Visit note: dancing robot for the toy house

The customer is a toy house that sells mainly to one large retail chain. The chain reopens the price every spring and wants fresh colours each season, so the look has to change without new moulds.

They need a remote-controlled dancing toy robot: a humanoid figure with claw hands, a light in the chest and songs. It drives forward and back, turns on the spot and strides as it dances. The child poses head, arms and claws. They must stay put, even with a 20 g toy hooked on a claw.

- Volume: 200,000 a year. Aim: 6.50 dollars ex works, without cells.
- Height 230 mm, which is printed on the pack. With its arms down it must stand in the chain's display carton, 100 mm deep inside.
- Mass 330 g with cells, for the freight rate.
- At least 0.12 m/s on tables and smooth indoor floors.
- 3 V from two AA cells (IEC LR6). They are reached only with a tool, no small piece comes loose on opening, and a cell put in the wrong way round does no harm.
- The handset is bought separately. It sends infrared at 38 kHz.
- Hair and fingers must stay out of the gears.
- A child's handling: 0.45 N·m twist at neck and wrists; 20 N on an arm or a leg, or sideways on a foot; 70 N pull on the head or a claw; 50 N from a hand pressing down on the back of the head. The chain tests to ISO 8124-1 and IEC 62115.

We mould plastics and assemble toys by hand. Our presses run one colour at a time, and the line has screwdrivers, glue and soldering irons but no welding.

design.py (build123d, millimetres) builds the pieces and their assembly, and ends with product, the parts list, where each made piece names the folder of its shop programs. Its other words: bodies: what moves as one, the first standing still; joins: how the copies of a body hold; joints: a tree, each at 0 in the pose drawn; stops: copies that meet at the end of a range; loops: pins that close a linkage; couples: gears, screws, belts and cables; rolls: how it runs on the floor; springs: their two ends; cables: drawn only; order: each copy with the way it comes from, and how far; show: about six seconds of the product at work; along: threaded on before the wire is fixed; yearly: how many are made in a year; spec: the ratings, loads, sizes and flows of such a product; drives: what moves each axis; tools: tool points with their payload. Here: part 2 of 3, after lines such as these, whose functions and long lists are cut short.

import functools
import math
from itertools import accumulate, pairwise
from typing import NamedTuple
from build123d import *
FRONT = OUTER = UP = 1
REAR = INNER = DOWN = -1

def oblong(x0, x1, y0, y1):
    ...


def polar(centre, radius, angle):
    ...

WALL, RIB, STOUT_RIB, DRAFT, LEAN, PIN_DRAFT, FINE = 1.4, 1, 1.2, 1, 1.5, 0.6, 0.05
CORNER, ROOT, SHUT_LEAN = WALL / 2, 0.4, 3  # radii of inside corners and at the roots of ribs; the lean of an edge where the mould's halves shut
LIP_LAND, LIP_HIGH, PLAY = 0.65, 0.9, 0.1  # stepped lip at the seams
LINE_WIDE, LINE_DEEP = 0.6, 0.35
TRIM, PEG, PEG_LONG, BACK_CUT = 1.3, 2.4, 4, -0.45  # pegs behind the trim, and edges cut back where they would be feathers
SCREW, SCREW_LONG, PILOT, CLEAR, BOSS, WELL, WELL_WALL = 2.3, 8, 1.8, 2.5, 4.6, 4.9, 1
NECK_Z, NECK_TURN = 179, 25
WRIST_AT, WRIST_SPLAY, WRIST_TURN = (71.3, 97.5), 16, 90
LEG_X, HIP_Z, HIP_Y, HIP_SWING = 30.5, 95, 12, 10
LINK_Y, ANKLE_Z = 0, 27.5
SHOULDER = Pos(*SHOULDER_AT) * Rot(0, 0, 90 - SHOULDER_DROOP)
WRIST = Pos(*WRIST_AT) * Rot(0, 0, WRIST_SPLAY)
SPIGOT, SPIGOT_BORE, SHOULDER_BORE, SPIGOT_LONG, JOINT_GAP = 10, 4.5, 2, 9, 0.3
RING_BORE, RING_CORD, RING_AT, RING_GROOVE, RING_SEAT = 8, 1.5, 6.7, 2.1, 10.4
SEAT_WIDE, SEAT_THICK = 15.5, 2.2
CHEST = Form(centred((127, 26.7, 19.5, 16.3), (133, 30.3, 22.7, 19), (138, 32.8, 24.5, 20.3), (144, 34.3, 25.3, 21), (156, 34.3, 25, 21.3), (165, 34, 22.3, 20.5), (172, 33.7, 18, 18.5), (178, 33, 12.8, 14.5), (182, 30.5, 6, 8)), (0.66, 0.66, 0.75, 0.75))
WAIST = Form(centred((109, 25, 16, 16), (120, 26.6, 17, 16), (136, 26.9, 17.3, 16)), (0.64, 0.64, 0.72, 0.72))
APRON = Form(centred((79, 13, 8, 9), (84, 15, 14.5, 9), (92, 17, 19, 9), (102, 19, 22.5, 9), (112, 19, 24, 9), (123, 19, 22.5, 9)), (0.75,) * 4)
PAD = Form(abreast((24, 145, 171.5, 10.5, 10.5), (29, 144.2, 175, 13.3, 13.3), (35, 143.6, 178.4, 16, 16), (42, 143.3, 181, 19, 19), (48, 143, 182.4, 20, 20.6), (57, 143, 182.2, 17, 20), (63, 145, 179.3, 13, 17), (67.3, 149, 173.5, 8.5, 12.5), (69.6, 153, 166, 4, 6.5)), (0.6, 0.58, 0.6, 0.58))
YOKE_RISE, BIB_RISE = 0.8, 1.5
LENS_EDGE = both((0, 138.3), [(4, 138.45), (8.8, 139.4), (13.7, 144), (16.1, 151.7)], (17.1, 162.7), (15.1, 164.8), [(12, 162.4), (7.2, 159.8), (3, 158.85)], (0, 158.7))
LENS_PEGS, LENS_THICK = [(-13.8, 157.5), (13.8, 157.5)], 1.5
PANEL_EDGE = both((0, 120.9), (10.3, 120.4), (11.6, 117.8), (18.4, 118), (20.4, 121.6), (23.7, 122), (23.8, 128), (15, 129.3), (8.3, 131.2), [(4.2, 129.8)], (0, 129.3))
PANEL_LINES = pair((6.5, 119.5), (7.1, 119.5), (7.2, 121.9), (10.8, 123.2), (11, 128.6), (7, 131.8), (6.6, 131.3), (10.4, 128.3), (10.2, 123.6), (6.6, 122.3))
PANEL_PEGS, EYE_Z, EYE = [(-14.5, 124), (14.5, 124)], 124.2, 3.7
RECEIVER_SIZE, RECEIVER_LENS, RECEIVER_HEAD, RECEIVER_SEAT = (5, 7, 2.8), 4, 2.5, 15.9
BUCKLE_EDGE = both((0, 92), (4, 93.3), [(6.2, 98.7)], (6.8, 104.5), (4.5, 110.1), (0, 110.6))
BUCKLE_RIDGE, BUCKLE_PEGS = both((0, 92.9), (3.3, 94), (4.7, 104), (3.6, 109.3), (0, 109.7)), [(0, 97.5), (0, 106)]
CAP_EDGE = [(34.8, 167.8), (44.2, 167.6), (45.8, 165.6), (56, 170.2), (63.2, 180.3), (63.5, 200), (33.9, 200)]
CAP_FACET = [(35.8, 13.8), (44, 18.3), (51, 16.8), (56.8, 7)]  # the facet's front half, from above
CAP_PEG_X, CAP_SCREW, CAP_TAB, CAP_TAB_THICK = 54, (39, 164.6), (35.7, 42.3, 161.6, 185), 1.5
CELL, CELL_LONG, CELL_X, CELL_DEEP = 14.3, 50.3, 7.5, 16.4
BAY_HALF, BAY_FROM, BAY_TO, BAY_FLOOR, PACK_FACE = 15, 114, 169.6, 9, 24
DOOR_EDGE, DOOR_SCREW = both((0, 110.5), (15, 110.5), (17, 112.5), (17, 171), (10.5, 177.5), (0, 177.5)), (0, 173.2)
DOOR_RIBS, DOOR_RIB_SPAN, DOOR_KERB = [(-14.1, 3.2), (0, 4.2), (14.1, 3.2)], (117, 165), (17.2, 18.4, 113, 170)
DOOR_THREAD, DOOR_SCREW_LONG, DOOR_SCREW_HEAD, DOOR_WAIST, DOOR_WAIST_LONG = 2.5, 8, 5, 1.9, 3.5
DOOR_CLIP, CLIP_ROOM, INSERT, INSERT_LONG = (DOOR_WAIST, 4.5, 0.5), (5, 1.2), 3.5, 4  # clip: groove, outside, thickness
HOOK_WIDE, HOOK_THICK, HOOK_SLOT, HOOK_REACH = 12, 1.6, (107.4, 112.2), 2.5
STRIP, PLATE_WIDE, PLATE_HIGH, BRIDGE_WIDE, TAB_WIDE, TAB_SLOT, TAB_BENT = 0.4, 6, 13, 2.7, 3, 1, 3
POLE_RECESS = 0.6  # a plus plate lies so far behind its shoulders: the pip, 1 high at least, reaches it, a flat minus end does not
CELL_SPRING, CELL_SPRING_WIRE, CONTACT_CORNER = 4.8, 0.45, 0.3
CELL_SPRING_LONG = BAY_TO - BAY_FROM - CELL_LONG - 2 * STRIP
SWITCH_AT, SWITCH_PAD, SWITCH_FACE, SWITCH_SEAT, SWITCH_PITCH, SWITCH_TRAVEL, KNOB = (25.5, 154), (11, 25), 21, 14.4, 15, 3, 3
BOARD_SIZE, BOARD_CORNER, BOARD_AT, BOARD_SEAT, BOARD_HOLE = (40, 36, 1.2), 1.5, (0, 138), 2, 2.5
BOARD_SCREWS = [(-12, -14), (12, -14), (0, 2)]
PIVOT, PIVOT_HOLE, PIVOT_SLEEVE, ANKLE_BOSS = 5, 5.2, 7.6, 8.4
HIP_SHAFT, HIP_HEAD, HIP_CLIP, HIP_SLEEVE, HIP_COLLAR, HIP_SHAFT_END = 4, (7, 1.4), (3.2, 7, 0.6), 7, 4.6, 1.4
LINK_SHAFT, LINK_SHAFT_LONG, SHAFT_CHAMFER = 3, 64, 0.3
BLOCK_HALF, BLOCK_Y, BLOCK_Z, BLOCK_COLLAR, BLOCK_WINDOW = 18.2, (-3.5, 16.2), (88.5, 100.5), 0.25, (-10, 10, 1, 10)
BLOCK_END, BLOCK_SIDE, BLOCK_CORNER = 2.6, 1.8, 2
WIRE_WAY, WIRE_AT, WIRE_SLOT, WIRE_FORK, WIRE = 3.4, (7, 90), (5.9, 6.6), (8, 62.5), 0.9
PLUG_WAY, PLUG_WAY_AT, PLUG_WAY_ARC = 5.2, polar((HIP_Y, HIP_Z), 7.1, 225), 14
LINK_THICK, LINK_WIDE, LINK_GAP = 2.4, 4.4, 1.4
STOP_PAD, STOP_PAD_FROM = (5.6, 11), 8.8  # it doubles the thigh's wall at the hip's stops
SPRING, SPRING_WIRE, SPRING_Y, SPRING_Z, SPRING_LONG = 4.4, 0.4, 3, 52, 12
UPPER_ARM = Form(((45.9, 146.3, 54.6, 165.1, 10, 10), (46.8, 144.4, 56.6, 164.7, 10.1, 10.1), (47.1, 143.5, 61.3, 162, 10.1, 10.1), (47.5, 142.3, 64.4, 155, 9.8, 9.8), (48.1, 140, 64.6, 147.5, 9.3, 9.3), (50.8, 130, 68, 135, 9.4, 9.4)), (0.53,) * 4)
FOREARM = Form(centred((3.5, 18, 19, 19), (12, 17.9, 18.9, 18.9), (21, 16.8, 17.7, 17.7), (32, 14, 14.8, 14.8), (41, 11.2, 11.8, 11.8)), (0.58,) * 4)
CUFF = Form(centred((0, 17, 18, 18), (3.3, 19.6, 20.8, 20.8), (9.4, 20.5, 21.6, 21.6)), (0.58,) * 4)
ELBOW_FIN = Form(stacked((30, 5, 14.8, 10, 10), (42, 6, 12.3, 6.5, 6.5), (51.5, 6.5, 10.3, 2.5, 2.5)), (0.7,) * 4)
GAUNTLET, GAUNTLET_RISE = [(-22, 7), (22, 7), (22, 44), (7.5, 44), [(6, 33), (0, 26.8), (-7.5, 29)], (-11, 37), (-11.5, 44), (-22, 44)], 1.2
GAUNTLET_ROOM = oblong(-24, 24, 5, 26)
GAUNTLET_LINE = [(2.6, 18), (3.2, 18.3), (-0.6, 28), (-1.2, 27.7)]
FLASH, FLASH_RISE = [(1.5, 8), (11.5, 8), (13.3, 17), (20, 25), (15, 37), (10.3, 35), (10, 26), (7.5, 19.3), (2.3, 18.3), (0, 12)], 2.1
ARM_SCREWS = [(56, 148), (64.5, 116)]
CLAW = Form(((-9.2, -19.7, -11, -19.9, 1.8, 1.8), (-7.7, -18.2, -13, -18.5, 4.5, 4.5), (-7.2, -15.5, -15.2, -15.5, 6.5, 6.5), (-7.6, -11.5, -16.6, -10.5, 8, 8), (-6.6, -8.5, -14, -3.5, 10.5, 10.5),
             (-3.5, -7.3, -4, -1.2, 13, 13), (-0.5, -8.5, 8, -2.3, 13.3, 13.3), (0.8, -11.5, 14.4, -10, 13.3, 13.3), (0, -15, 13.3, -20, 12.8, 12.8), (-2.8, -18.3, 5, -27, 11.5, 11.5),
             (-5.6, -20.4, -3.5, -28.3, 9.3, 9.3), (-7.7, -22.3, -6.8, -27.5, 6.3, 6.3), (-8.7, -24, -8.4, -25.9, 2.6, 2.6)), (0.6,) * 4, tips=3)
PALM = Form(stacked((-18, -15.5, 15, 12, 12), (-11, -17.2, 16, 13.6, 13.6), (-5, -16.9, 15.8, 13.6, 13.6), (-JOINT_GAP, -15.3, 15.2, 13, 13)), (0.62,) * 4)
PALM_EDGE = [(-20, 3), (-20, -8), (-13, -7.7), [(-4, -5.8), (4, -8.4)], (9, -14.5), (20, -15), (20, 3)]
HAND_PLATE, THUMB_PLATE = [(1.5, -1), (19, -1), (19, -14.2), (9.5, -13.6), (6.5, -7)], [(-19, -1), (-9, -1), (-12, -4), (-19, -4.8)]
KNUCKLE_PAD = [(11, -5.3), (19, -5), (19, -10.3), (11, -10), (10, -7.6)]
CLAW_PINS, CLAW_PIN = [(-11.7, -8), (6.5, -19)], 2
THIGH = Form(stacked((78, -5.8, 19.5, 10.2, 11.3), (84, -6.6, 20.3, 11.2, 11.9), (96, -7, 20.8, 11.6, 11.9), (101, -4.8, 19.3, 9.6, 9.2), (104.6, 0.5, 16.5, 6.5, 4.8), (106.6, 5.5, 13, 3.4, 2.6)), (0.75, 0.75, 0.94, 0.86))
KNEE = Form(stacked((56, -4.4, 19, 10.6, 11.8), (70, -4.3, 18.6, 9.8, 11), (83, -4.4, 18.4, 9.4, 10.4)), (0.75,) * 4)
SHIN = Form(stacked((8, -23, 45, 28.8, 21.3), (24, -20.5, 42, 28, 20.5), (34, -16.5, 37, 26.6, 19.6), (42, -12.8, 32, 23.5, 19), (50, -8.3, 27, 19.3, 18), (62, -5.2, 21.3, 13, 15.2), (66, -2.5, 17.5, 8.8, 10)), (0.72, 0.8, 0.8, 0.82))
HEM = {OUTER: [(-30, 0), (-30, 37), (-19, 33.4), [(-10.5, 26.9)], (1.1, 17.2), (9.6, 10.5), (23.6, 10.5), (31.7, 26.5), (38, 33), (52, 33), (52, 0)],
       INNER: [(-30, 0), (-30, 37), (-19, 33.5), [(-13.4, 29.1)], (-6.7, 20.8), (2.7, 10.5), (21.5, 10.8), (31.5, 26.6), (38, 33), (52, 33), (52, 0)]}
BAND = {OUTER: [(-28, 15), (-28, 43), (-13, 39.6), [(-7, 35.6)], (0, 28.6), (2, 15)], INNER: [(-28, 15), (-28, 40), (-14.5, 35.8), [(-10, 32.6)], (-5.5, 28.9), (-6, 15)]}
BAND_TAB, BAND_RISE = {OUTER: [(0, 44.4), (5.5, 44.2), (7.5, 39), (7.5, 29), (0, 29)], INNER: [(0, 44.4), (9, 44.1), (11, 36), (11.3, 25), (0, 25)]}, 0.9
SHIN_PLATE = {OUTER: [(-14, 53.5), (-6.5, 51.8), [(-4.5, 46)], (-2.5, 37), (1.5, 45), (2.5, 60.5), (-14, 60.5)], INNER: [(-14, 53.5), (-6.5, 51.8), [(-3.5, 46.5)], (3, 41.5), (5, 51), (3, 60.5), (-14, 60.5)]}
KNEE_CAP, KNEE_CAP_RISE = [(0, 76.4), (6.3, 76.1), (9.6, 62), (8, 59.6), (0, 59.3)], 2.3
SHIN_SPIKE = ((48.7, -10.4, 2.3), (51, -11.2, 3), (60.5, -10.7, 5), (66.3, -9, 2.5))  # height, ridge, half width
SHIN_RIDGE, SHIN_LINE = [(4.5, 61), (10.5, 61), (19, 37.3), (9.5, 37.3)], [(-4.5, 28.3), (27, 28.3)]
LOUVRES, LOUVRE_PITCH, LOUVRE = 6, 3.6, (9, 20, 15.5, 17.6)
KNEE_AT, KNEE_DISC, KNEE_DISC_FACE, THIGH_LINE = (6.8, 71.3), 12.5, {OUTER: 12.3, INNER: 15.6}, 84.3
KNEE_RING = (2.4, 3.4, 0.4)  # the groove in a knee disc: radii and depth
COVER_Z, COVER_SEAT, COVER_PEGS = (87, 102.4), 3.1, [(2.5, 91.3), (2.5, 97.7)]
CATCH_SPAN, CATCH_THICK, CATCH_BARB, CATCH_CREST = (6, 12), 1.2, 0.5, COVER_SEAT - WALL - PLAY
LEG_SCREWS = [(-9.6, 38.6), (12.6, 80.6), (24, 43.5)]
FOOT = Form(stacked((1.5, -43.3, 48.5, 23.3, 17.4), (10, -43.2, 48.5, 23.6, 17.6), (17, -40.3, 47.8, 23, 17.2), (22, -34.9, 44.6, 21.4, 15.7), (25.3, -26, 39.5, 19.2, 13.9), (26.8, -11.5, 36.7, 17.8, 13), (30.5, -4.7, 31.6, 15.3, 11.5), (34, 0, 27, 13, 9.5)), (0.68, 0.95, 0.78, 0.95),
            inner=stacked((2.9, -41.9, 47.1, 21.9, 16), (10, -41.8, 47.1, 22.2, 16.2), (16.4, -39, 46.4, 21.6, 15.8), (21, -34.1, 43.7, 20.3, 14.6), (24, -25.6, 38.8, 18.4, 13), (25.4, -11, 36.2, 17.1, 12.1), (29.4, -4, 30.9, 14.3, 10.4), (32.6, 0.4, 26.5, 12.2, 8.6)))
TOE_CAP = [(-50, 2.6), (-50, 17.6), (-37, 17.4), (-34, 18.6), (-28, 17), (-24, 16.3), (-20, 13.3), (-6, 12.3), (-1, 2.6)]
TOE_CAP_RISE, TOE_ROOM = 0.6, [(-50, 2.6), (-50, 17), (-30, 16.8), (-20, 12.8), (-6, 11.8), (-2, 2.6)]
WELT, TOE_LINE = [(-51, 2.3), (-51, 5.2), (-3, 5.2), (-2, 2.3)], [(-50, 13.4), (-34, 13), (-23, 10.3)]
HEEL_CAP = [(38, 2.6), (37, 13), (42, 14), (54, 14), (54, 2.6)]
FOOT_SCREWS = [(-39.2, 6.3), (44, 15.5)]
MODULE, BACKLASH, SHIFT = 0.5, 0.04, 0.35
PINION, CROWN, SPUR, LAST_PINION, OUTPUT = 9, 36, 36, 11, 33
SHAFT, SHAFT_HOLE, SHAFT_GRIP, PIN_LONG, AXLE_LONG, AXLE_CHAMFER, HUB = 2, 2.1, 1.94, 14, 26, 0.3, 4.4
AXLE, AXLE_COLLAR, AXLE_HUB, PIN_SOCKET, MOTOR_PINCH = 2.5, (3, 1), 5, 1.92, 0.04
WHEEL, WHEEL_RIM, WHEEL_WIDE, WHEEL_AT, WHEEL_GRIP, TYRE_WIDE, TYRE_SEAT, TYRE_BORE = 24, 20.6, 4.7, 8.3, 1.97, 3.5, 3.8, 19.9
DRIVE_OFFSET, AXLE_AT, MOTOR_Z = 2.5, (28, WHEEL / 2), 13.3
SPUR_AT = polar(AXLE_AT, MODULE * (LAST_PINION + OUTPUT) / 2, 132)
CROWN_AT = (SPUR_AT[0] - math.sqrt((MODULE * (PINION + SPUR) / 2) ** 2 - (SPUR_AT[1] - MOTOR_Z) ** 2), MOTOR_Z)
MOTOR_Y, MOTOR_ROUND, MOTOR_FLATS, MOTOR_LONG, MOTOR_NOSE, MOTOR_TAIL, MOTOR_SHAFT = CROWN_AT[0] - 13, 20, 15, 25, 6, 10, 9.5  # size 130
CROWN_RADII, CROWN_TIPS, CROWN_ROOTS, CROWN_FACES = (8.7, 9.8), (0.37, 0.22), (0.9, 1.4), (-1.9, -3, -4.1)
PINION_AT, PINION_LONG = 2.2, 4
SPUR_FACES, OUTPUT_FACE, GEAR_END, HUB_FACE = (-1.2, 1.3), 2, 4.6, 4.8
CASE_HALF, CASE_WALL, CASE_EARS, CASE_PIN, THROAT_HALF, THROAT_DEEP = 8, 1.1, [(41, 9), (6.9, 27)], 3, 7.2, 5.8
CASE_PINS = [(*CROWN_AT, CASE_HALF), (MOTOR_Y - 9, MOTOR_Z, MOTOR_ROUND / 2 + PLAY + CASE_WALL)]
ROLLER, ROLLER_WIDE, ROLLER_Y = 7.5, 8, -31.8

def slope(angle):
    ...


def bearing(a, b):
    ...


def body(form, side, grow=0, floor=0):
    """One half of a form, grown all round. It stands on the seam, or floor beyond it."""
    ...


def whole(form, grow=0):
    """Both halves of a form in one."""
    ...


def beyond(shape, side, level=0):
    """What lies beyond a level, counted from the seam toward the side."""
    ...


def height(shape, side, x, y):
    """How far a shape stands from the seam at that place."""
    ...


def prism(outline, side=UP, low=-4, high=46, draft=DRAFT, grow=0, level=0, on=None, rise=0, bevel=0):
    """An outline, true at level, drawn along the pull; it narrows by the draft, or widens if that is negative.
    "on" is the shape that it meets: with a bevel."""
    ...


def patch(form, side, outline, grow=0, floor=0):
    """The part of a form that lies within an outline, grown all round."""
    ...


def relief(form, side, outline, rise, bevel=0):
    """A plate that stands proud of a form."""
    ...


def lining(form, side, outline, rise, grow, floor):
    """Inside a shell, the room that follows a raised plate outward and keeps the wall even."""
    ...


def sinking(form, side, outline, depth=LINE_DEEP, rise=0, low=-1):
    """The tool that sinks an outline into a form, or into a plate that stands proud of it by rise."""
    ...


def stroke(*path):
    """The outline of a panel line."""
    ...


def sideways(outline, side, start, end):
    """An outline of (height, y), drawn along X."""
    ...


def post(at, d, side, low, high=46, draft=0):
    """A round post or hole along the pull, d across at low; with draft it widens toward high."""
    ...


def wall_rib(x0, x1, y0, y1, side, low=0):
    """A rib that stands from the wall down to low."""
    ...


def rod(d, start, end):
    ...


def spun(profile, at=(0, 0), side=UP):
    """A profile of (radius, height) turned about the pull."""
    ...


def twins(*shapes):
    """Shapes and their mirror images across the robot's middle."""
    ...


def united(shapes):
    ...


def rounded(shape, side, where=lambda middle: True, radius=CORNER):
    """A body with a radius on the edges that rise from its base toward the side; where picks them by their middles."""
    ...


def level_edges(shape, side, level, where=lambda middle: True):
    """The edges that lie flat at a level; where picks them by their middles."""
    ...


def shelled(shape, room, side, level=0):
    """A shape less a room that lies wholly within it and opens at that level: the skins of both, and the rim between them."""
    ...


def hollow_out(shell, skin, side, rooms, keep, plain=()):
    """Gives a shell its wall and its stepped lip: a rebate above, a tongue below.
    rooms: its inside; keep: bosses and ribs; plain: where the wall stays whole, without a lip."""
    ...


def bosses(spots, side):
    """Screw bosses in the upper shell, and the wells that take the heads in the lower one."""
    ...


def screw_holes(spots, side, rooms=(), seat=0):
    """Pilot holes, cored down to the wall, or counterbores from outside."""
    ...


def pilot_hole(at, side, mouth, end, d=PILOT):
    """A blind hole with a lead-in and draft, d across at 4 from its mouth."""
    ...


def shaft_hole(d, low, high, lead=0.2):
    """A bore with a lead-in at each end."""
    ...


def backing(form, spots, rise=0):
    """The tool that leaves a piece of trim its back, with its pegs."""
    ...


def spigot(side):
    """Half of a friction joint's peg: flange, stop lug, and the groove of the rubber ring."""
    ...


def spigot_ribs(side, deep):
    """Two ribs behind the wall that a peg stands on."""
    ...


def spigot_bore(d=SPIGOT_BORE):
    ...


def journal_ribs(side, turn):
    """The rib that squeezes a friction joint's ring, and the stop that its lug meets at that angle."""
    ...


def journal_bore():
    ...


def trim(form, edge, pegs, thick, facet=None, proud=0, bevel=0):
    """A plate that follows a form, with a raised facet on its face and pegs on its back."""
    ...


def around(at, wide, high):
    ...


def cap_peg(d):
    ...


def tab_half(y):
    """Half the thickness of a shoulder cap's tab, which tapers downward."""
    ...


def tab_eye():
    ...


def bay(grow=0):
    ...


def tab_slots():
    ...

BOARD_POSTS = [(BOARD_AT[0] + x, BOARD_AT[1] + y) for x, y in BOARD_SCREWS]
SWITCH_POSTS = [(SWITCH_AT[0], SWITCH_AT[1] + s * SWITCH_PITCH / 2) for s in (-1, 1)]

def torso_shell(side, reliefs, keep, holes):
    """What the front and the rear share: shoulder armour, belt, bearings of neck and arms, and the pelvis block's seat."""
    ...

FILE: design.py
def pole_shoulders():
    """Two ribs beside each plus plate keep a reversed cell off it."""
    near, proud = PLATE_WIDE / 2 + 2 * PLAY, STRIP + POLE_RECESS
    ends = [(CELL_X, (BAY_FROM - 0.5, BAY_FROM + proud)), (-CELL_X, (BAY_TO - proud, BAY_TO + 0.5))]
    return [prism(oblong(*sorted((x + s * near, x + s * (near + STOUT_RIB))), *span), REAR, BAY_FLOOR - 0.5, BAY_FLOOR + PLATE_HIGH - BRIDGE_WIDE - 0.3, draft=PIN_DRAFT, level=CELL_DEEP)
            for x, span in ends for s in (-1, 1)]


DOOR_BOSS, INSERT_SEAT = PACK_FACE - DOOR_SCREW_LONG - 0.5, PACK_FACE - CLIP_ROOM[1]


def insert_hole():
    """Room for the door screw's clip, the seat of its brass insert, and room for its tip."""
    r, room, tip, floor = INSERT / 2, CLIP_ROOM[0] / 2, DOOR_THREAD / 2 + 0.2, INSERT_SEAT - INSERT_LONG
    return spun([(0, PACK_FACE + 1), (room + 0.1, PACK_FACE + 1), (room, INSERT_SEAT), (r + 0.02, INSERT_SEAT), (r - 0.04, floor), (tip, floor), (tip - 0.03, DOOR_BOSS + RIB), (0, DOOR_BOSS + RIB)], DOOR_SCREW, REAR)


def make_torso_rear():
    """The door lies between two kerbs, so that no finger gets under its edges. The battery box is rounded but at its ends, where the contacts stand."""
    under, cradle = BAY_FLOOR - WALL, CELL_DEEP - 2.2
    door_boss = wall_rib(-INSERT, INSERT, BAY_TO + WALL / 2, DOOR_SCREW[1] + 2 * INSERT, REAR, DOOR_BOSS)
    neck_web = wall_rib(PLAY - SEAT_WIDE / 2, SEAT_WIDE / 2 - PLAY, BAY_TO + PLAY, NECK_Z - RING_AT, REAR, under + PLAY)
    keep = [rounded(bay(WALL), FRONT, radius=WALL), door_boss, neck_web, *(post(at, 4, REAR, SWITCH_SEAT, draft=PIN_DRAFT) for at in SWITCH_POSTS)]
    windows = [(around(SWITCH_AT, KNOB + 0.8, KNOB + SWITCH_TRAVEL + 0.8), SWITCH_FACE), (oblong(-HOOK_WIDE / 2 - 0.2, HOOK_WIDE / 2 + 0.2, *HOOK_SLOT), PACK_FACE)]
    with BuildPart() as shell:
        add(torso_shell(REAR, [], keep, [rounded(bay(), FRONT, lambda middle: abs(middle.X) > CELL_X), insert_hole()]))
        add([*(post(at, BOSS, REAR, -BOARD_SEAT, under, draft=PIN_DRAFT) for at in BOARD_POSTS), *twins(prism(oblong(*DOOR_KERB), REAR, PACK_FACE - 0.5, PACK_FACE + WALL, draft=3, level=PACK_FACE)),
             prism(oblong(-STOUT_RIB / 2, STOUT_RIB / 2, BAY_FROM + 8, BAY_TO - 8), REAR, BAY_FLOOR - 0.5, cradle, level=cradle), *pole_shoulders()])
        fillet([*level_edges(shell, REAR, PACK_FACE - WALL, lambda middle: abs(middle.X) < BAY_HALF + WALL + ROOT and BAY_FROM - 2 * WALL < middle.Y < BAY_TO + WALL + PLAY * 2),
                *level_edges(shell, REAR, under, lambda middle: any(math.dist(at, (middle.X, middle.Y)) < BOSS / 2 + 2 * PLAY for at in BOARD_POSTS)),
                *level_edges(shell, REAR, BAY_FLOOR, lambda middle: abs(middle.X) < STOUT_RIB and BAY_FROM + WALL < middle.Y < BAY_TO - WALL)], ROOT)
        add([*tab_slots(), *(prism(window, REAR, face - WALL - 0.5, face + 1, draft=-DRAFT, level=face - WALL) for window, face in windows),
             *(pilot_hole(at, REAR, -BOARD_SEAT, under) for at in BOARD_POSTS), *(pilot_hole(at, REAR, SWITCH_SEAT, SWITCH_FACE - WALL + 0.2, 1.6) for at in SWITCH_POSTS)], mode=Mode.SUBTRACT)
    return shell.part


def make_chest_lens():
    with BuildPart() as lens:
        add(body(CHEST, UP, BIB_RISE + LENS_THICK) & prism(LENS_EDGE, draft=0.7, on=body(CHEST, UP, BIB_RISE), rise=LENS_THICK, bevel=0.4))
        add(backing(CHEST, LENS_PEGS, BIB_RISE), mode=Mode.SUBTRACT)
    return lens.part


def make_waist_panel():
    """The infrared receiver's lens fills the eye in its middle."""
    with BuildPart() as panel:
        add(trim(WAIST, PANEL_EDGE, PANEL_PEGS, TRIM))
        add([prism(line, UP, 10, draft=-PIN_DRAFT, level=16) - body(WAIST, UP, TRIM - LINE_DEEP, 2) for line in PANEL_LINES], mode=Mode.SUBTRACT)
        add(post((0, EYE_Z), EYE, UP, RECEIVER_SEAT, draft=DRAFT), mode=Mode.SUBTRACT)
    return panel.part


def make_belt_boss():
    return trim(APRON, BUCKLE_EDGE, BUCKLE_PEGS, TRIM, BUCKLE_RIDGE, 1)


@functools.cache
def make_left_shoulder_cap():
    """Its tab is clamped between the torso's halves by the shoulder screw, and a peg keeps it from turning."""
    x0, x1, y0, y1 = CAP_TAB
    tab = Solid.make_loft([Wire.make_polygon([(x, y, z) for x, z in oblong(x0 + inset, x1 - inset, -tab_half(y), tab_half(y))]) for y, inset in ((y0, 0.3), (y1, 0))], ruled=True)
    with BuildPart() as cap:
        with BuildSketch(Plane.XZ.offset(-CAP_EDGE[0][1] - 2)):
            Polygon(*CAP_FACET, *((x, -z - 0.8) for x, z in CAP_FACET[::-1]), align=None)
        extrude(amount=20, dir=(0, 1, 0))
        add(whole(PAD, TRIM + 0.5), mode=Mode.INTERSECT)
        add(whole(PAD, TRIM + PLAY) & prism(CAP_EDGE, low=-30, draft=0))
        add(whole(PAD, 1.5 * PLAY).cut(cap_peg(PEG)), mode=Mode.SUBTRACT)
        add(tab & whole(PAD, TRIM / 2))
        add(tab_eye(), mode=Mode.SUBTRACT)
    return cap.part


def make_right_shoulder_cap():
    return other_hand(make_left_shoulder_cap())


def make_battery_door():
    """A hook holds one end and a captive screw the other. Three ribs run beside and between the cells."""
    behind, foot, collar = -WALL - PLAY, HOOK_SLOT[0] + PLAY, DOOR_SCREW_HEAD / 2 + 0.25
    with BuildPart() as door:
        add(prism(DOOR_EDGE, UP, 0, WALL, draft=3))
        with BuildSketch(Plane.YZ):
            Polygon((foot - HOOK_REACH, behind), (foot - HOOK_REACH, behind - 0.7), (foot - HOOK_REACH + 0.9, behind - HOOK_THICK), (foot + HOOK_THICK, behind - HOOK_THICK), (foot + HOOK_THICK + 0.1, -0.4),
                    (foot + HOOK_THICK + 0.5, 0), (DOOR_EDGE[0][1] + 1, 0), (DOOR_EDGE[0][1] + 1, WALL), (foot + 0.1, WALL), (foot, behind), align=None)
        extrude(amount=HOOK_WIDE / 2, both=True)
        add([prism(oblong(x - STOUT_RIB / 2, x + STOUT_RIB / 2, *DOOR_RIB_SPAN), DOWN, 0, deep) for x, deep in DOOR_RIBS])
        fillet(level_edges(door, DOWN, 0, lambda middle: abs(middle.X) < BAY_HALF and BAY_FROM < middle.Y < BAY_TO), ROOT)
        add([prism(around((0, BAY_FROM + 4 + 2.5 * k), 14, 1), UP, WALL, WALL + 0.5, draft=15, level=WALL) for k in range(3)])
        add(spun([(collar, WALL), (collar + 1.4, WALL), (collar + 1, WALL + 2.1), (collar + 0.1, WALL + 2.1)], DOOR_SCREW))
        add(post(DOOR_SCREW, DOOR_THREAD + 2 * PLAY, UP, -1, 3), mode=Mode.SUBTRACT)
    return door.part


def contact_outline(cells, tab_long):
    """A contact in the flat: a plate at the end of each cell, with a tab under it, and a bridge between two plates."""
    half, tab, bridge = PLATE_WIDE / 2, TAB_WIDE / 2, PLATE_HIGH - BRIDGE_WIDE
    plates = [(x + dx, y) for x in cells for dx, y in ((-half, bridge), (-half, 0), (-tab, 0), (-tab, -tab_long), (tab, -tab_long), (tab, 0), (half, 0), (half, bridge))]
    return [*plates[1:-1], (cells[-1] + half, PLATE_HIGH), (cells[0] - half, PLATE_HIGH)]


TAB_FLAT = WALL + math.pi / 2 * 1.5 * STRIP + TAB_BENT - STRIP


def contact(cells, bent=True):
    """The tabs pass through the battery box's floor and are bent over behind it."""
    root = WALL - STRIP + 0.02
    with BuildPart() as plate:
        with BuildSketch() as flat:
            Polygon(*contact_outline(cells, root if bent else TAB_FLAT), align=None)
            fillet([corner for corner in flat.vertices() if not bent or corner.Y > -root / 2], CONTACT_CORNER)
        extrude(amount=STRIP)
        for x in cells if bent else ():
            with BuildSketch(Plane.YZ.offset(x)):
                with Locations((-root, 2 * STRIP)):
                    Circle(2 * STRIP)
                    Circle(STRIP, mode=Mode.SUBTRACT)
                    Rectangle(3 * STRIP, 3 * STRIP, align=(Align.MAX, Align.MAX), mode=Mode.INTERSECT)
                with Locations((-root - STRIP, 2 * STRIP)):
                    Rectangle(STRIP, TAB_FLAT - root - math.pi / 2 * 1.5 * STRIP, align=(Align.MAX, Align.MIN))
            extrude(amount=TAB_WIDE / 2, both=True)
    return plate.part


def make_cell_contact():
    return contact((0,))


def make_bridge_contact():
    return contact((-CELL_X, CELL_X))


def coil(outer, wire, long):
    with BuildPart() as spring:
        Cylinder(outer / 2, long, align=(Align.CENTER, Align.CENTER, Align.MIN))
        Hole(outer / 2 - wire)
    return spring.part


def make_cell_spring():
    return coil(CELL_SPRING, CELL_SPRING_WIRE, CELL_SPRING_LONG)


def make_main_board():
    with BuildPart() as board:
        with BuildSketch():
            RectangleRounded(*BOARD_SIZE[:2], BOARD_CORNER)
            with Locations(*BOARD_SCREWS):
                Circle(BOARD_HOLE / 2, mode=Mode.SUBTRACT)
        extrude(amount=BOARD_SIZE[2])
    return board.part


BLOCK_SHAFTS = [(HIP_Y, HIP_SHAFT), (LINK_Y, LINK_SHAFT)]
ACROSS = Rot(0, 90, 0)


def shaft_seat(y, d):
    r, end, mouth = (d + PLAY) / 2, BLOCK_HALF - BLOCK_END - BLOCK_CORNER, BLOCK_HALF + BLOCK_COLLAR
    return Pos(0, y) * ACROSS * spun([(0, end), (r, end), (r, mouth - SHAFT_CHAMFER), (r + SHAFT_CHAMFER, mouth), (0, mouth)])


def wire_notch(grow=0):
    return prism(around((BLOCK_HALF - 1, WIRE_AT[0]), 6, WIRE_WAY - 0.6), DOWN, HIP_Z - WIRE_AT[1] - WIRE - grow, HIP_Z - BLOCK_Z[0] + 1, draft=-DRAFT, grow=grow)

def make_pelvis_block():
    """A box, open below, whose end walls carry the hip shaft and the link shaft. The motors' plugs go up through its window,
    and their leads lie in two shallow notches, which the torso closes. Its origin is at hip height."""
    low, high = (z - HIP_Z for z in BLOCK_Z)
    plan = oblong(-BLOCK_HALF, BLOCK_HALF, *BLOCK_Y)
    with BuildPart() as block:
        add([prism(plan, UP, 0, high, draft=PIN_DRAFT), prism(plan, DOWN, 0, -low, draft=PIN_DRAFT)])
        add(twins(*(prism(oblong(BLOCK_HALF - 4, BLOCK_HALF - 2.4, BLOCK_Y[0] - 1.6, BLOCK_Y[0] + 1), side, 0, 4) for side in (UP, DOWN))))
        add(twins(*(Pos(0, y) * ACROSS * post((0, 0), d + 2 * WALL, UP, BLOCK_HALF - 1, BLOCK_HALF + BLOCK_COLLAR) for y, d in BLOCK_SHAFTS)))
        with BuildSketch(Plane.XY.offset(low)):
            with Locations((0, sum(BLOCK_Y) / 2)):
                RectangleRounded(2 * (BLOCK_HALF - BLOCK_END), BLOCK_Y[1] - BLOCK_Y[0] - 2 * BLOCK_SIDE, BLOCK_CORNER)
        extrude(amount=high - WALL - low, taper=PIN_DRAFT, mode=Mode.SUBTRACT)
        add(prism(oblong(*BLOCK_WINDOW), UP, 0, high + 1, draft=-PIN_DRAFT), mode=Mode.SUBTRACT)
        add(twins(wire_notch(), *(shaft_seat(y, d) for y, d in BLOCK_SHAFTS)), mode=Mode.SUBTRACT)
    return block.part


HIP_SPAN = LEG_X + HIP_COLLAR + PLAY
HIP_GROOVE = (-HIP_SPAN - HIP_CLIP[2] - PLAY, -HIP_SPAN)


def hip_shaft_profile(grooved=True):
    r, c, head, tip = HIP_SHAFT / 2, SHAFT_CHAMFER, HIP_HEAD[0] / 2, HIP_GROOVE[0] - HIP_SHAFT_END
    groove = [(r, HIP_GROOVE[0]), *((HIP_CLIP[0] / 2, z) for z in HIP_GROOVE), (r, HIP_GROOVE[1])] if grooved else []
    top = HIP_SPAN + HIP_HEAD[1]
    return [(0, tip), (r - c, tip), (r, tip + c), *groove, (r, HIP_SPAN), (head, HIP_SPAN), (head, top - c), (head - c, top), (0, top)]


def revolved(profile):
    with BuildPart() as part:
        with BuildSketch(Plane.XZ):
            Polygon(*profile, align=None)
        revolve(axis=Axis.Z)
    return part.part


def make_hip_shaft():
    """It runs through both legs and the pelvis block; its head keeps one leg on, and an E-clip the other."""
    return revolved(hip_shaft_profile())


def link_shaft_profile():
    r, c, end = LINK_SHAFT / 2, SHAFT_CHAMFER, LINK_SHAFT_LONG / 2
    return [(0, -end), (r - c, -end), (r, c - end), (r, end - c), (r - c, end), (0, end)]


def make_link_shaft():
    """It is shut in between the legs' outer shells."""
    return revolved(link_shaft_profile())


# ---------------------------------------------------------------- Arms and claws


def arm_skin(side, grow=0, floor=0):
    gauntlet = [WRIST * room for room in lining(FOREARM, side, GAUNTLET_ROOM, GAUNTLET_RISE, grow, floor)]
    return [body(UPPER_ARM, side, grow, floor), WRIST * body(FOREARM, side, grow, floor), WRIST * body(CUFF, side, grow, floor), *gauntlet]


def arm_room(side):
    """The walls at the wrist and at the elbow run into the forearm with a radius."""
    upper, forearm, cuff = (body(form, side, -WALL, WALL) for form in (UPPER_ARM, FOREARM, CUFF))
    rooms = [rounded(forearm, side, lambda middle: middle.Y > FOREARM.ribs[-2][1]), rounded(cuff, side, lambda middle: middle.Y < CUFF.ribs[1][1]), *lining(FOREARM, side, GAUNTLET_ROOM, GAUNTLET_RISE, -WALL, WALL)]
    return [upper, *(WRIST * room for room in rooms)]


@functools.cache
def arm_blank(side):
    """Half an arm with its shoulder peg, still solid. The rear is the front's mirror image."""
    if side == REAR:
        return arm_blank(FRONT).mirror(Plane.XY)
    with BuildPart() as arm:
        add(arm_skin(side))
        add(WRIST * relief(FOREARM, side, GAUNTLET, GAUNTLET_RISE, 0.8))
        add(WRIST * sinking(FOREARM, side, GAUNTLET_LINE, rise=GAUNTLET_RISE), mode=Mode.SUBTRACT)
        add(WRIST * body(ELBOW_FIN, side))
        add(WRIST * relief(FOREARM, side, FLASH, FLASH_RISE))
        add([SHOULDER * shape for shape in spigot(side)])
    return arm.part


@functools.cache
def arm_shell(side):
    """A doubled wall and ribs carry the shoulder peg, and a rib braces the forearm's tall boss; in front a spine runs on to the upper boss."""
    upper, lower = ARM_SCREWS
    spine = Pos(*lower) * Rot(0, 0, bearing(lower, upper))
    keep = [*bosses(ARM_SCREWS, side), *(WRIST * rib for rib in journal_ribs(side, WRIST_TURN)), *(SHOULDER * rib for rib in spigot_ribs(side, 7.5)), spine * wall_rib(-RIB / 2, RIB / 2, -22, 22, side, 8 if side == FRONT else 10)]
    keep.append(SHOULDER * wall_rib(-SPIGOT / 2 - 2, SPIGOT / 2 + 2, -2 * WALL - JOINT_GAP, -1, side))
    if side == FRONT:
        keep.append(spine * wall_rib(0, math.dist(lower, upper), -RIB / 2, RIB / 2, side, 3))
    rooms = arm_room(side)
    with BuildPart() as shell:
        add(arm_blank(side))
        hollow_out(shell, arm_skin, side, rooms, keep)
        add([SHOULDER * spigot_bore(SHOULDER_BORE), WRIST * journal_bore(), *screw_holes(ARM_SCREWS, side, rooms)], mode=Mode.SUBTRACT)
    return shell.part


def other_hand(part):
    with BuildPart() as piece:
        add(part.mirror(Plane.YZ))
    return piece.part


def make_left_arm_front():
    return arm_shell(FRONT)


def make_left_arm_rear():
    return arm_shell(REAR)


def make_right_arm_front():
    return other_hand(arm_shell(FRONT))


def make_right_arm_rear():
    return other_hand(arm_shell(REAR))


def claw_skin(side, grow=0, floor=0):
    return [body(CLAW, side, grow, floor), patch(PALM, side, PALM_EDGE, grow, floor)]


def claw_room(side):
    """The wall that carries the wrist's peg runs into the palm with a radius."""
    fingers, palm = claw_skin(side, -WALL, WALL)
    return united([fingers, rounded(palm, side, lambda middle: middle.Y > -JOINT_GAP - 2 * WALL)])


@functools.cache
def claw_half(side):
    """Both hands take the same two halves, which are mirror images but for the pins of one and their sockets in the other."""
    if side == DOWN:
        return claw_half(UP).mirror(Plane.XY)
    with BuildPart() as half:
        add(claw_skin(side))
        add(united(body(form, side, 0.5) for form in (PALM, CLAW)) & prism(HAND_PLATE, side, level=10))
        add(relief(PALM, side, THUMB_PLATE, 0.5))
        add(relief(PALM, side, KNUCKLE_PAD, 1.1))
        add([sinking(CLAW, side, stroke(*line)) for line in (((-19, -11.3), (-5.5, -13.6)), ((-2, -14.3), (17, -19.5)))], mode=Mode.SUBTRACT)
        add(spigot(side))
        room = claw_room(side).cut(*(post(at, CLAW_PIN + 2, side, 0, draft=PIN_DRAFT) for at in CLAW_PINS), *spigot_ribs(side, 10))
        add(shelled(half.part, room, side), mode=Mode.REPLACE)
        add(spigot_bore(), mode=Mode.SUBTRACT)
    return half.part


def make_claw_socket_half():
    with BuildPart() as half:
        add(claw_half(UP))
        add([pilot_hole(at, UP, 0, PEG_LONG, CLAW_PIN + PLAY / 2) for at in CLAW_PINS], mode=Mode.SUBTRACT)
    return half.part


def make_claw_pin_half():
    with BuildPart() as half:
        add(claw_half(DOWN))
        add([spun([(0, 0), (CLAW_PIN / 2, 0), (CLAW_PIN / 2, PEG_LONG - 1), (CLAW_PIN / 2 - 0.3, PEG_LONG - 0.7), (0, PEG_LONG - 0.7)], at) for at in CLAW_PINS])
    return half.part


# ---------------------------------------------------------------- Legs and feet

HIP, ANKLE, LINK_TOP, LINK_FOOT = (HIP_Y, HIP_Z), (HIP_Y, ANKLE_Z), (LINK_Y, HIP_Z), (LINK_Y, ANKLE_Z)
ANKLE_SHOULDER = {OUTER: 21.3, INNER: 16.2}
ANKLE_FACE, SLEEVE_FROM = {side: shoulder - 2 * PLAY for side, shoulder in ANKLE_SHOULDER.items()}, {OUTER: 0.3, INNER: 5}
ANKLE_TIP = {side: CASE_HALF + 0.6 + side * DRIVE_OFFSET + (2 if side == OUTER else 3.5) for side in (OUTER, INNER)}


def leg_skin(side, grow=0, floor=0):
    r, face = KNEE_DISC / 2 + grow, KNEE_DISC_FACE[side] + grow
    return [*(body(form, side, grow, floor) for form in (THIGH, KNEE, SHIN)), spun([(0, 5), (r + 0.3, 5), (r, face - 1), (r - 1, face), (0, face)], KNEE_AT, side)]


def shin_spike(side):
    """A faceted spike with its ridge on the seam."""
    middle = (SHIN_SPIKE[0][0] + SHIN_SPIKE[-1][0]) / 2
    return Solid.make_loft([Wire.make_polygon([(x, y + math.copysign(h * slope(2), middle - y), side * h) for x, h in ((ridge, 0), (ridge + half / 3, half - 0.5), (-3, half), (-3, 0))])
                            for y, ridge, half in SHIN_SPIKE], ruled=True)


def wire_fork():
    """It keeps a motor's leads clear of the link while the leg is closed."""
    x, y = WIRE_FORK
    return wall_rib(x - 2.5, x + 2.5, y - RIB / 2, y + RIB / 2, INNER, 3).cut(prism(around(WIRE_FORK, WIRE + PLAY, 3), INNER, 2, 6.5, level=6.5))


def cover_pocket(grow=0):
    return prism(oblong(-15, 30, *COVER_Z), OUTER, COVER_SEAT - grow, 20, draft=-DRAFT, grow=grow, level=COVER_SEAT)


def spring_pocket(side):
    """Two ledges that the spring's ends bear on, and a rib that keeps it in the link's window."""
    ledges = [wall_rib(SPRING_Y - 3, SPRING_Y + 3, *sorted((SPRING_Z + s * SPRING_LONG / 2, SPRING_Z + s * (SPRING_LONG / 2 + RIB))), side, LINK_GAP) for s in (-1, 1)]
    return [*ledges, wall_rib(SPRING_Y - RIB / 2, SPRING_Y + RIB / 2, SPRING_Z - SPRING_LONG / 2 - 0.5, SPRING_Z + SPRING_LONG / 2 + 0.5, side, SPRING / 2 + 0.3)]


def hip_slot(at, wide, swing):
    """An arc about the hip, for what stands still on the pelvis while the leg swings."""
    middle = bearing(HIP, at) % 360
    with BuildSketch() as slot:
        SlotArc(Edge.make_circle(math.dist(HIP, at), Plane((*HIP, 0)), middle - swing, middle + swing), wide)
    return Solid.extrude(slot.face(), (0, 0, -20))


@functools.cache
def leg_shell(side):
    keep = [*bosses(LEG_SCREWS, side), *spring_pocket(side), post(ANKLE, PIVOT_SLEEVE, side, ANKLE_SHOULDER[side], draft=DRAFT)]
    keep.append(post(HIP, HIP_SLEEVE, side, SLEEVE_FROM[side], draft=DRAFT))
    keep += [cover_pocket(WALL)] if side == OUTER else [wire_fork(), prism(around(LINK_TOP, *STOP_PAD), side, STOP_PAD_FROM, draft=-DRAFT, level=STOP_PAD_FROM)]
    (ring_in, ring_out, ring_deep), face, bore = KNEE_RING, KNEE_DISC_FACE[side], HIP_SHAFT + 2 * PLAY
    with BuildPart() as shell:
        add(leg_skin(side))
        add(relief(SHIN, side, BAND[side], BAND_RISE))
        add(body(SHIN, side, 2 * BAND_RISE) & sideways(BAND_TAB[side], side, -30, 0))
        add(relief(SHIN, side, SHIN_PLATE[side], 0.7))
        add(body(KNEE, side, KNEE_CAP_RISE) & sideways(KNEE_CAP, side, -30, 3))
        add(shin_spike(side))
        add(spun([(ring_in - 0.3, face + 1), (ring_in, face - ring_deep), (ring_out, face - ring_deep), (ring_out + 0.3, face + 1)], KNEE_AT, side), mode=Mode.SUBTRACT)
        add(sinking(THIGH, side, stroke((-12, THIGH_LINE), (26, THIGH_LINE)), low=WALL if side == OUTER else -1), mode=Mode.SUBTRACT)
        if side == OUTER:
            x0, x1, y0, y1 = LOUVRE
            add([sinking(SHIN, side, oblong(x0, x1, y0 + k * LOUVRE_PITCH, y1 + k * LOUVRE_PITCH), 0.5) for k in range(LOUVRES)], mode=Mode.SUBTRACT)
            add(relief(SHIN, side, SHIN_RIDGE, 1, 0.4))
        else:
            add(sinking(SHIN, side, stroke(*SHIN_LINE)), mode=Mode.SUBTRACT)
        hollow_out(shell, leg_skin, side, leg_skin(side, -WALL, WALL), keep)
        add(prism(HEM[side], side, draft=-SHUT_LEAN), mode=Mode.SUBTRACT)
        tip, root = ANKLE_TIP[side], ANKLE_SHOULDER[side]
        add(spun([(0, tip), (PIVOT / 2 - 0.5, tip), (PIVOT / 2 - 0.05, tip + 0.5), (PIVOT / 2 + 0.04, root), (0, root)], ANKLE, side))
        add([*screw_holes(LEG_SCREWS, side, leg_skin(side, -WALL, WALL)), pilot_hole(ANKLE, side, tip, height(body(SHIN, side), side, *ANKLE) - WALL, PEG - 0.2)], mode=Mode.SUBTRACT)
        if side == OUTER:
            add(cover_pocket(), mode=Mode.SUBTRACT)
            add(post(HIP, HIP_SLEEVE + 0.4, side, COVER_SEAT, HIP_COLLAR, draft=-DRAFT))
            add(Pos(*HIP) * shaft_hole(bore, SLEEVE_FROM[side], HIP_COLLAR, 0.3), mode=Mode.SUBTRACT)
            add(prism(oblong(CATCH_SPAN[0] - 0.3, CATCH_SPAN[1] + 0.3, COVER_Z[0], COVER_Z[0] + CATCH_THICK + CATCH_BARB + 0.6), OUTER, 0.5, COVER_SEAT + 1, draft=-DRAFT, level=COVER_SEAT), mode=Mode.SUBTRACT)
            add([spun([(PEG / 2, COVER_SEAT), (PEG / 2 + RIB, COVER_SEAT), (PEG / 2 + RIB - 0.1, COVER_SEAT + PEG_LONG), (PEG / 2 + 0.3, COVER_SEAT + PEG_LONG), (PEG / 2, COVER_SEAT + PEG_LONG - 0.3)], at) for at in COVER_PEGS])
        else:
            add(pilot_hole(HIP, side, SLEEVE_FROM[side], 14, bore + PLAY / 2), mode=Mode.SUBTRACT)
            # The ends of the link shaft's slot are the hip's stops. The leads' slot passes their plug, and never closes on them.
            add([hip_slot(LINK_TOP, LINK_SHAFT + 0.4, HIP_SWING - 0.9), hip_slot(PLUG_WAY_AT, PLUG_WAY, PLUG_WAY_ARC)], mode=Mode.SUBTRACT)
    return shell.part


def other_leg(part):
    with BuildPart() as piece:
        add(part.mirror(Plane.XY))
    return piece.part


def make_left_leg_outer():
    return leg_shell(OUTER)


def make_left_leg_inner():
    return leg_shell(INNER)


def make_right_leg_outer():
    return other_leg(leg_shell(OUTER))


def make_right_leg_inner():
    return other_leg(leg_shell(INNER))


@functools.cache
def catch_wedge(low):
    """The catch widens toward its root."""
    return prism(oblong(*CATCH_SPAN, COVER_Z[0] - 4, COVER_Z[0] + 2), OUTER, low, 20, draft=-SHUT_LEAN, level=COVER_SEAT)


def make_left_hip_cover():
    """Two pegs guide it, and a catch at its lower edge snaps under the pocket's floor. A blade in the seam frees it, and bares the hip shaft's end."""
    r, tip, edge = PEG / 2 - PLAY / 2, COVER_SEAT + 0.5, COVER_Z[0] + PLAY
    face, crest = lambda h: edge + slope(DRAFT) * (h - COVER_SEAT), COVER_Z[0] - CATCH_BARB
    with BuildPart() as cover:
        add(body(THIGH, OUTER) & prism(oblong(-15, 30, *COVER_Z), OUTER, COVER_SEAT + PLAY, 20, grow=-PLAY, level=COVER_SEAT))
        room = body(THIGH, OUTER, -WALL, WALL) & prism(oblong(-15, 30, COVER_Z[0] - WALL, COVER_Z[1] - STOUT_RIB), OUTER, level=COVER_SEAT)
        add(room.cut(*(spun([(0, tip), (r - 0.3, tip), (r, tip + 0.3), (r, 20), (0, 20)], at) for at in COVER_PEGS)), mode=Mode.SUBTRACT)
        root = height(body(THIGH, OUTER), OUTER, CATCH_SPAN[1], edge) - WALL / 2
        with BuildSketch(Plane.YZ):
            Polygon((face(root), root), (face(CATCH_CREST), CATCH_CREST), (crest, CATCH_CREST), (crest, CATCH_CREST - 0.5), (edge + 0.2, -0.4), (edge + CATCH_THICK, -0.4), (face(root) + CATCH_THICK + 0.05, root), align=None)
        add(extrude(amount=2 * CATCH_SPAN[1], mode=Mode.PRIVATE) & catch_wedge(-1))
    return cover.part


def make_right_hip_cover():
    return other_leg(make_left_hip_cover())


def make_leg_link():
    frame = SPRING + 0.4 + 2 * WALL
    with BuildPart() as link:
        with BuildSketch():
            with Locations(LINK_TOP, LINK_FOOT):
                Circle(PIVOT_SLEEVE / 2)
            with Locations((LINK_Y, (HIP_Z + ANKLE_Z) / 2)):
                Rectangle(LINK_WIDE, HIP_Z - ANKLE_Z)
            with Locations((SPRING_Y, SPRING_Z)):
                RectangleRounded(frame, SPRING_LONG + 6, 2)
                Rectangle(SPRING + 0.4, SPRING_LONG, mode=Mode.SUBTRACT)
        extrude(amount=LINK_THICK / 2, both=True)
        add([Pos(*at) * shaft_hole(d, -LINK_THICK / 2, LINK_THICK / 2, 0.3) for at, d in ((LINK_TOP, LINK_SHAFT + 2 * PLAY), (LINK_FOOT, PIVOT_HOLE))], mode=Mode.SUBTRACT)
    return link.part


def make_centring_spring():
    return coil(SPRING, SPRING_WIRE, SPRING_LONG)


def foot_skin(side, grow=0, floor=0):
    return [body(FOOT, side, grow, floor), *lining(FOOT, side, TOE_ROOM, TOE_CAP_RISE - PLAY, grow, floor)]


ROLLER_AT = (ROLLER_Y, ROLLER / 2)


def foot_notches(side, grow=0):
    """Openings in the sole for wheels, gear case and roller, and in the top for the link and the wires."""
    shift, sole = side * DRIVE_OFFSET + 0.3, FOOT.ribs[0][1]
    notches = [(oblong(AXLE_AT[0] - 9.5, AXLE_AT[0] + 9.5, sole - 2, sole + 3), WHEEL_AT + WHEEL_WIDE + 0.5 + shift), (oblong(CROWN_AT[0] - 8, AXLE_AT[0], sole - 1.9, sole + 2.9), CASE_HALF + shift),
               (oblong(ROLLER_Y - ROLLER / 2 - 0.5, ROLLER_Y + ROLLER / 2 + 0.5, sole - 2, sole + 3), ROLLER_WIDE / 2 + 0.3), (oblong(LINK_Y - 4.2, LINK_Y + 4.5, ANKLE_Z - 1, ANKLE_Z + 10), LINK_GAP)]
    if side == INNER:
        notches.append((oblong(WIRE_SLOT[0] - WIRE_WAY / 2, WIRE_SLOT[0] + WIRE_WAY / 2, ANKLE_Z + 1, ANKLE_Z + 9), WIRE_SLOT[1] + WIRE_WAY / 2))
    return [prism(outline, side, -2, deep + grow, draft=SHUT_LEAN, grow=grow, level=deep) for outline, deep in notches]


@functools.cache
def foot_shell(side):
    """The ankle's boss ends in a flat thrust face, against the shoulder of the leg's peg."""
    seats = [((y, z), half + PLAY + side * DRIVE_OFFSET) for y, z, half in CASE_PINS]
    keep = [*bosses(FOOT_SCREWS, side), post(LINK_FOOT, WELL + 2 * WELL_WALL, side, LINK_GAP, draft=PIN_DRAFT), post(ANKLE, PIVOT_SLEEVE, side, ANKLE_TIP[side], draft=DRAFT),
            post(ROLLER_AT, HUB - 0.2, side, ROLLER_WIDE / 2 + 0.3, draft=PIN_DRAFT), *(post(at, CASE_PIN + 2 * RIB, side, face, draft=DRAFT) for at, face in seats)]
    with BuildPart() as shell:
        add(foot_skin(side))
        add([relief(FOOT, side, TOE_CAP, TOE_CAP_RISE), relief(FOOT, side, HEEL_CAP, 0.7)])
        add([relief(FOOT, side, WELT, 1.1), post(ANKLE, ANKLE_BOSS, side, ANKLE_FACE[side], 6, draft=DRAFT)])
        add(sinking(FOOT, side, stroke(*TOE_LINE), rise=TOE_CAP_RISE), mode=Mode.SUBTRACT)
        inside, toe = foot_skin(side, -WALL, WALL)
        rooms = [rounded(inside, side, lambda middle: middle.Y < FOOT.inner[0][1] + WALL), toe]
        hollow_out(shell, foot_skin, side, rooms, keep)
        add(united(foot_notches(side)).cut(*keep), mode=Mode.SUBTRACT)
        if side == OUTER:
            add(spun([(0, -LINK_GAP), (PIVOT / 2 - 0.3, -LINK_GAP), (PIVOT / 2, 0.3 - LINK_GAP), (PIVOT / 2, LINK_GAP), (0, LINK_GAP)], LINK_FOOT))
        add(screw_holes(FOOT_SCREWS, side, rooms) + screw_holes([LINK_FOOT], side, rooms, LINK_GAP), mode=Mode.SUBTRACT)
        add([pilot_hole(ANKLE, side, ANKLE_FACE[side], ANKLE_TIP[side] - 0.5, PIVOT_HOLE), pilot_hole(ROLLER_AT, side, ROLLER_WIDE / 2 + 0.3, PIN_LONG / 2 + PLAY, SHAFT_HOLE),
             *(pilot_hole(at, side, face, height(rooms[0], side, *at) - 0.2, CASE_PIN + PLAY / 2) for at, face in seats)], mode=Mode.SUBTRACT)
    return shell.part


def make_left_foot_outer():
    return foot_shell(OUTER)


def make_left_foot_inner():
    return foot_shell(INNER)


def make_right_foot_outer():
    return other_leg(foot_shell(OUTER))


def make_right_foot_inner():
    return other_leg(foot_shell(INNER))


# ---------------------------------------------------------------- Foot drive


def teeth(count, shift):
    """The outline of an involute gear, 20 degrees, with a tooth on the X axis."""
    pitch, pressure = MODULE * count / 2, math.radians(20)
    base, root, tip = pitch * math.cos(pressure), pitch - MODULE * (1.25 - shift), pitch + MODULE * (1 + shift - 0.2 * (shift > 0))
    involute = lambda r: math.tan(angle := math.acos(min(base / r, 1))) - angle
    thick = MODULE * (math.pi / 2 + 2 * shift * math.tan(pressure)) - BACKLASH
    half = lambda r: math.degrees(thick / 2 / pitch + involute(pitch) - involute(r))
    start, edges = max(base, root), []
    radii = [start + (tip - start) * f for f in (0, 0.15, 0.5, 1)]
    for k in range(count):
        at = lambda r, way, k=k: polar((0, 0), r, k * 360 / count + way * half(r))
        for way in (-1, 1):
            edges.append(Edge.make_spline([at(r, way) for r in radii]))
            edges += [Edge.make_line(at(root, way), at(start, way))] if start > root else []
        edges += [Edge.make_three_point_arc(at(tip, -1), at(tip, 0), at(tip, 1)), Edge.make_three_point_arc(at(root, 1), at(root, 0, k + 0.5), at(root, -1, k + 1))]
    return Face(Wire(edges))


def toothed(count, shift, low, high, turn=0):
    return Pos(0, 0, low) * Rot(0, 0, turn) * Solid.extrude(teeth(count, shift), (0, 0, high - low))


def meshing(driver, follower, driver_teeth, follower_teeth, turn):
    """How far a follower is turned so that its gaps meet the teeth of a driver that is turned so far."""
    line = bearing(driver, follower)
    return line + 180 + 180 / follower_teeth + (line - turn) * driver_teeth / follower_teeth


SPUR_TURN = meshing(CROWN_AT, SPUR_AT, PINION, SPUR, 0)
OUTPUT_TURN = meshing(SPUR_AT, AXLE_AT, LAST_PINION, OUTPUT, SPUR_TURN)


def make_motor_pinion():
    with BuildPart() as gear:
        add(toothed(PINION, SHIFT, 0, PINION_LONG))
        add(shaft_hole(SHAFT_GRIP, 0, PINION_LONG), mode=Mode.SUBTRACT)
    return gear.part


def make_crown_gear():
    """The teeth's thrust keeps the heel of its hub on the lid, as drawn."""
    (tips, roots, back), heel, end = CROWN_FACES, -HUB_FACE, HUB_FACE - PLAY
    ends = [Wire.make_polygon([(r, -root / 2, roots), (r, root / 2, roots), (r, tip / 2, tips), (r, -tip / 2, tips)]) for r, tip, root in zip(CROWN_RADII, CROWN_TIPS, CROWN_ROOTS)]
    with BuildPart() as gear:
        add(spun([(0, heel), (HUB / 2, heel), (HUB / 2, back), (CROWN_RADII[1] + 0.1, back), (CROWN_RADII[1] + 0.1, roots), (2.9, roots), (2.9, SPUR_FACES[0] - 0.5), (1.75, SPUR_FACES[0] - 0.5), (1.75, end), (0, end)]))
        add(toothed(PINION, SHIFT, SPUR_FACES[0] - 0.5, SPUR_FACES[1] + 0.7))
        with PolarLocations(0, CROWN, 180 / CROWN):
            add(Solid.make_loft(ends, ruled=True))
        add(shaft_hole(SHAFT_HOLE, heel, end), mode=Mode.SUBTRACT)
    return gear.part


def make_compound_gear():
    with BuildPart() as gear:
        add(toothed(SPUR, -SHIFT, *SPUR_FACES))
        add(toothed(LAST_PINION, SHIFT, SPUR_FACES[1], GEAR_END))
        add(shaft_hole(SHAFT_HOLE, SPUR_FACES[0], GEAR_END), mode=Mode.SUBTRACT)
    return gear.part


def make_output_gear():
    with BuildPart() as gear:
        add(toothed(OUTPUT, -SHIFT, OUTPUT_FACE, GEAR_END - 0.2))
        add(post((0, 0), HUB, UP, GEAR_END - 0.2, GEAR_END))
        add(shaft_hole(AXLE - (SHAFT - SHAFT_GRIP), OUTPUT_FACE, GEAR_END), mode=Mode.SUBTRACT)
    return gear.part


KNURLS = [(-AXLE_LONG / 2 + 0.5, -WHEEL_AT - 0.7), (OUTPUT_FACE, GEAR_END - 0.2), (WHEEL_AT + 0.7, AXLE_LONG / 2 - 0.5)]


def axle_profile():
    end, c, r, body, step = AXLE_LONG / 2, AXLE_CHAMFER, SHAFT / 2, AXLE / 2, (AXLE - SHAFT) / 2
    collar, back = AXLE_COLLAR[0] / 2, OUTPUT_FACE - AXLE_COLLAR[1]
    half = [(body, WHEEL_AT - step), (r, WHEEL_AT), (r, end - c), (r - c, end), (0, end)]
    return [*((x, -z) for x, z in half[::-1]), (body, back), (collar, back), (collar, OUTPUT_FACE), (body, OUTPUT_FACE), *half]


def make_drive_axle():
    """Knurled under the output gear and both wheels. The wheels' knurls are on thinner ends, and pass gear and bearings untouched; the gear stops on a collar."""
    return revolved(axle_profile())


def make_wheel():
    r, hub, web = WHEEL_RIM / 2, HUB / 2 + 0.2, WHEEL_WIDE - 1.4
    with BuildPart() as wheel:
        add(spun([(0, 0), (hub, 0), (hub + 0.05, web), (r - 1.3, web), (r - 1.25, 0.2), (r - 0.3, 0.2), (r - 0.05, 0.5), (r, TYRE_SEAT), (r + 0.7, TYRE_SEAT), (r + 0.7, WHEEL_WIDE), (0, WHEEL_WIDE)]))
        add(shaft_hole(WHEEL_GRIP, 0, WHEEL_WIDE), mode=Mode.SUBTRACT)
    return wheel.part

def make_tyre():
    """It is stretched over the rim."""
    with BuildPart() as tyre:
        Cylinder(WHEEL / 2, TYRE_WIDE)
        fillet(tyre.edges().filter_by(GeomType.CIRCLE), 0.5)
        Hole(TYRE_BORE / 2)
    return tyre.part


def make_toe_roller():
    r, half = ROLLER / 2, ROLLER_WIDE / 2
    with BuildPart() as roller:
        add(spun([(0, -half), (r - 0.5, -half), (r - 0.1, 0.5 - half), (r, 0), (r - 0.1, half - 0.5), (r - 0.5, half), (0, half)]))
        add(shaft_hole(SHAFT_HOLE, -half, half), mode=Mode.SUBTRACT)
    return roller.part


MOTOR_AXIS = Pos(MOTOR_Y, MOTOR_Z) * Rot(0, 0, -90)


def case_skin(side, grow=0, floor=0):
    """The gear case's outside, or with grow at -CASE_WALL its inside."""
    wheels = [(AXLE_AT, MODULE * (OUTPUT / 2 + 1 - SHIFT)), (SPUR_AT, MODULE * (SPUR / 2 + 1 - SHIFT)), (CROWN_AT, CROWN_RADII[1] + 0.1)]
    wall, r, flat = CASE_WALL + grow, MOTOR_ROUND / 2 + PLAY, MOTOR_FLATS / 2 + PLAY
    drums = [post(at, 2 * (radius + 0.35 + wall), side, CASE_HALF + grow, -floor, draft=PIN_DRAFT) for at, radius in wheels]
    can = beyond(MOTOR_AXIS * rod(2 * (r + wall), -MOTOR_LONG - 3, 3), side, -floor)
    flats = prism(oblong(MOTOR_Y - MOTOR_LONG - PLAY, MOTOR_Y + PLAY, MOTOR_Z - flat, MOTOR_Z + flat), side, grow=wall, draft=PIN_DRAFT, level=7)
    throat = prism(oblong(MOTOR_Y + PLAY + CASE_WALL - wall * 0.9, CROWN_AT[0], MOTOR_Z - THROAT_HALF, MOTOR_Z + THROAT_HALF), side, -floor, THROAT_DEEP + wall, grow=wall, draft=PIN_DRAFT, level=4)
    return [*drums, can & flats, throat]


def case_room(side):
    """Floor and walls meet in a radius of half the wall."""
    *drums, can, throat = case_skin(side, -CASE_WALL, 1)
    radius, upright = CASE_WALL / 2, lambda middle: abs(middle.X - MOTOR_Y + MOTOR_LONG / 2) > MOTOR_LONG / 2
    return united([*(rounded(drum, side, lambda middle: side * middle.Z > HUB_FACE, radius) for drum in drums), rounded(can, side, upright, radius), rounded(throat, side, radius=radius)])


def case_notches(side):
    """The case's halves pinch the motor's nose and tail, so that its pinion cannot give way."""
    nose = MOTOR_AXIS * rod(MOTOR_NOSE - MOTOR_PINCH, -1, 3)
    tail = MOTOR_AXIS * rod(MOTOR_TAIL - MOTOR_PINCH, -MOTOR_LONG - 3, 1 - MOTOR_LONG)
    tags = Pos(MOTOR_Y - MOTOR_LONG, MOTOR_Z + MOTOR_FLATS / 2) * prism(oblong(-2, 4.5, -1, 3), side, -1, 4, draft=SHUT_LEAN, level=4)
    return [nose, tail, tags]
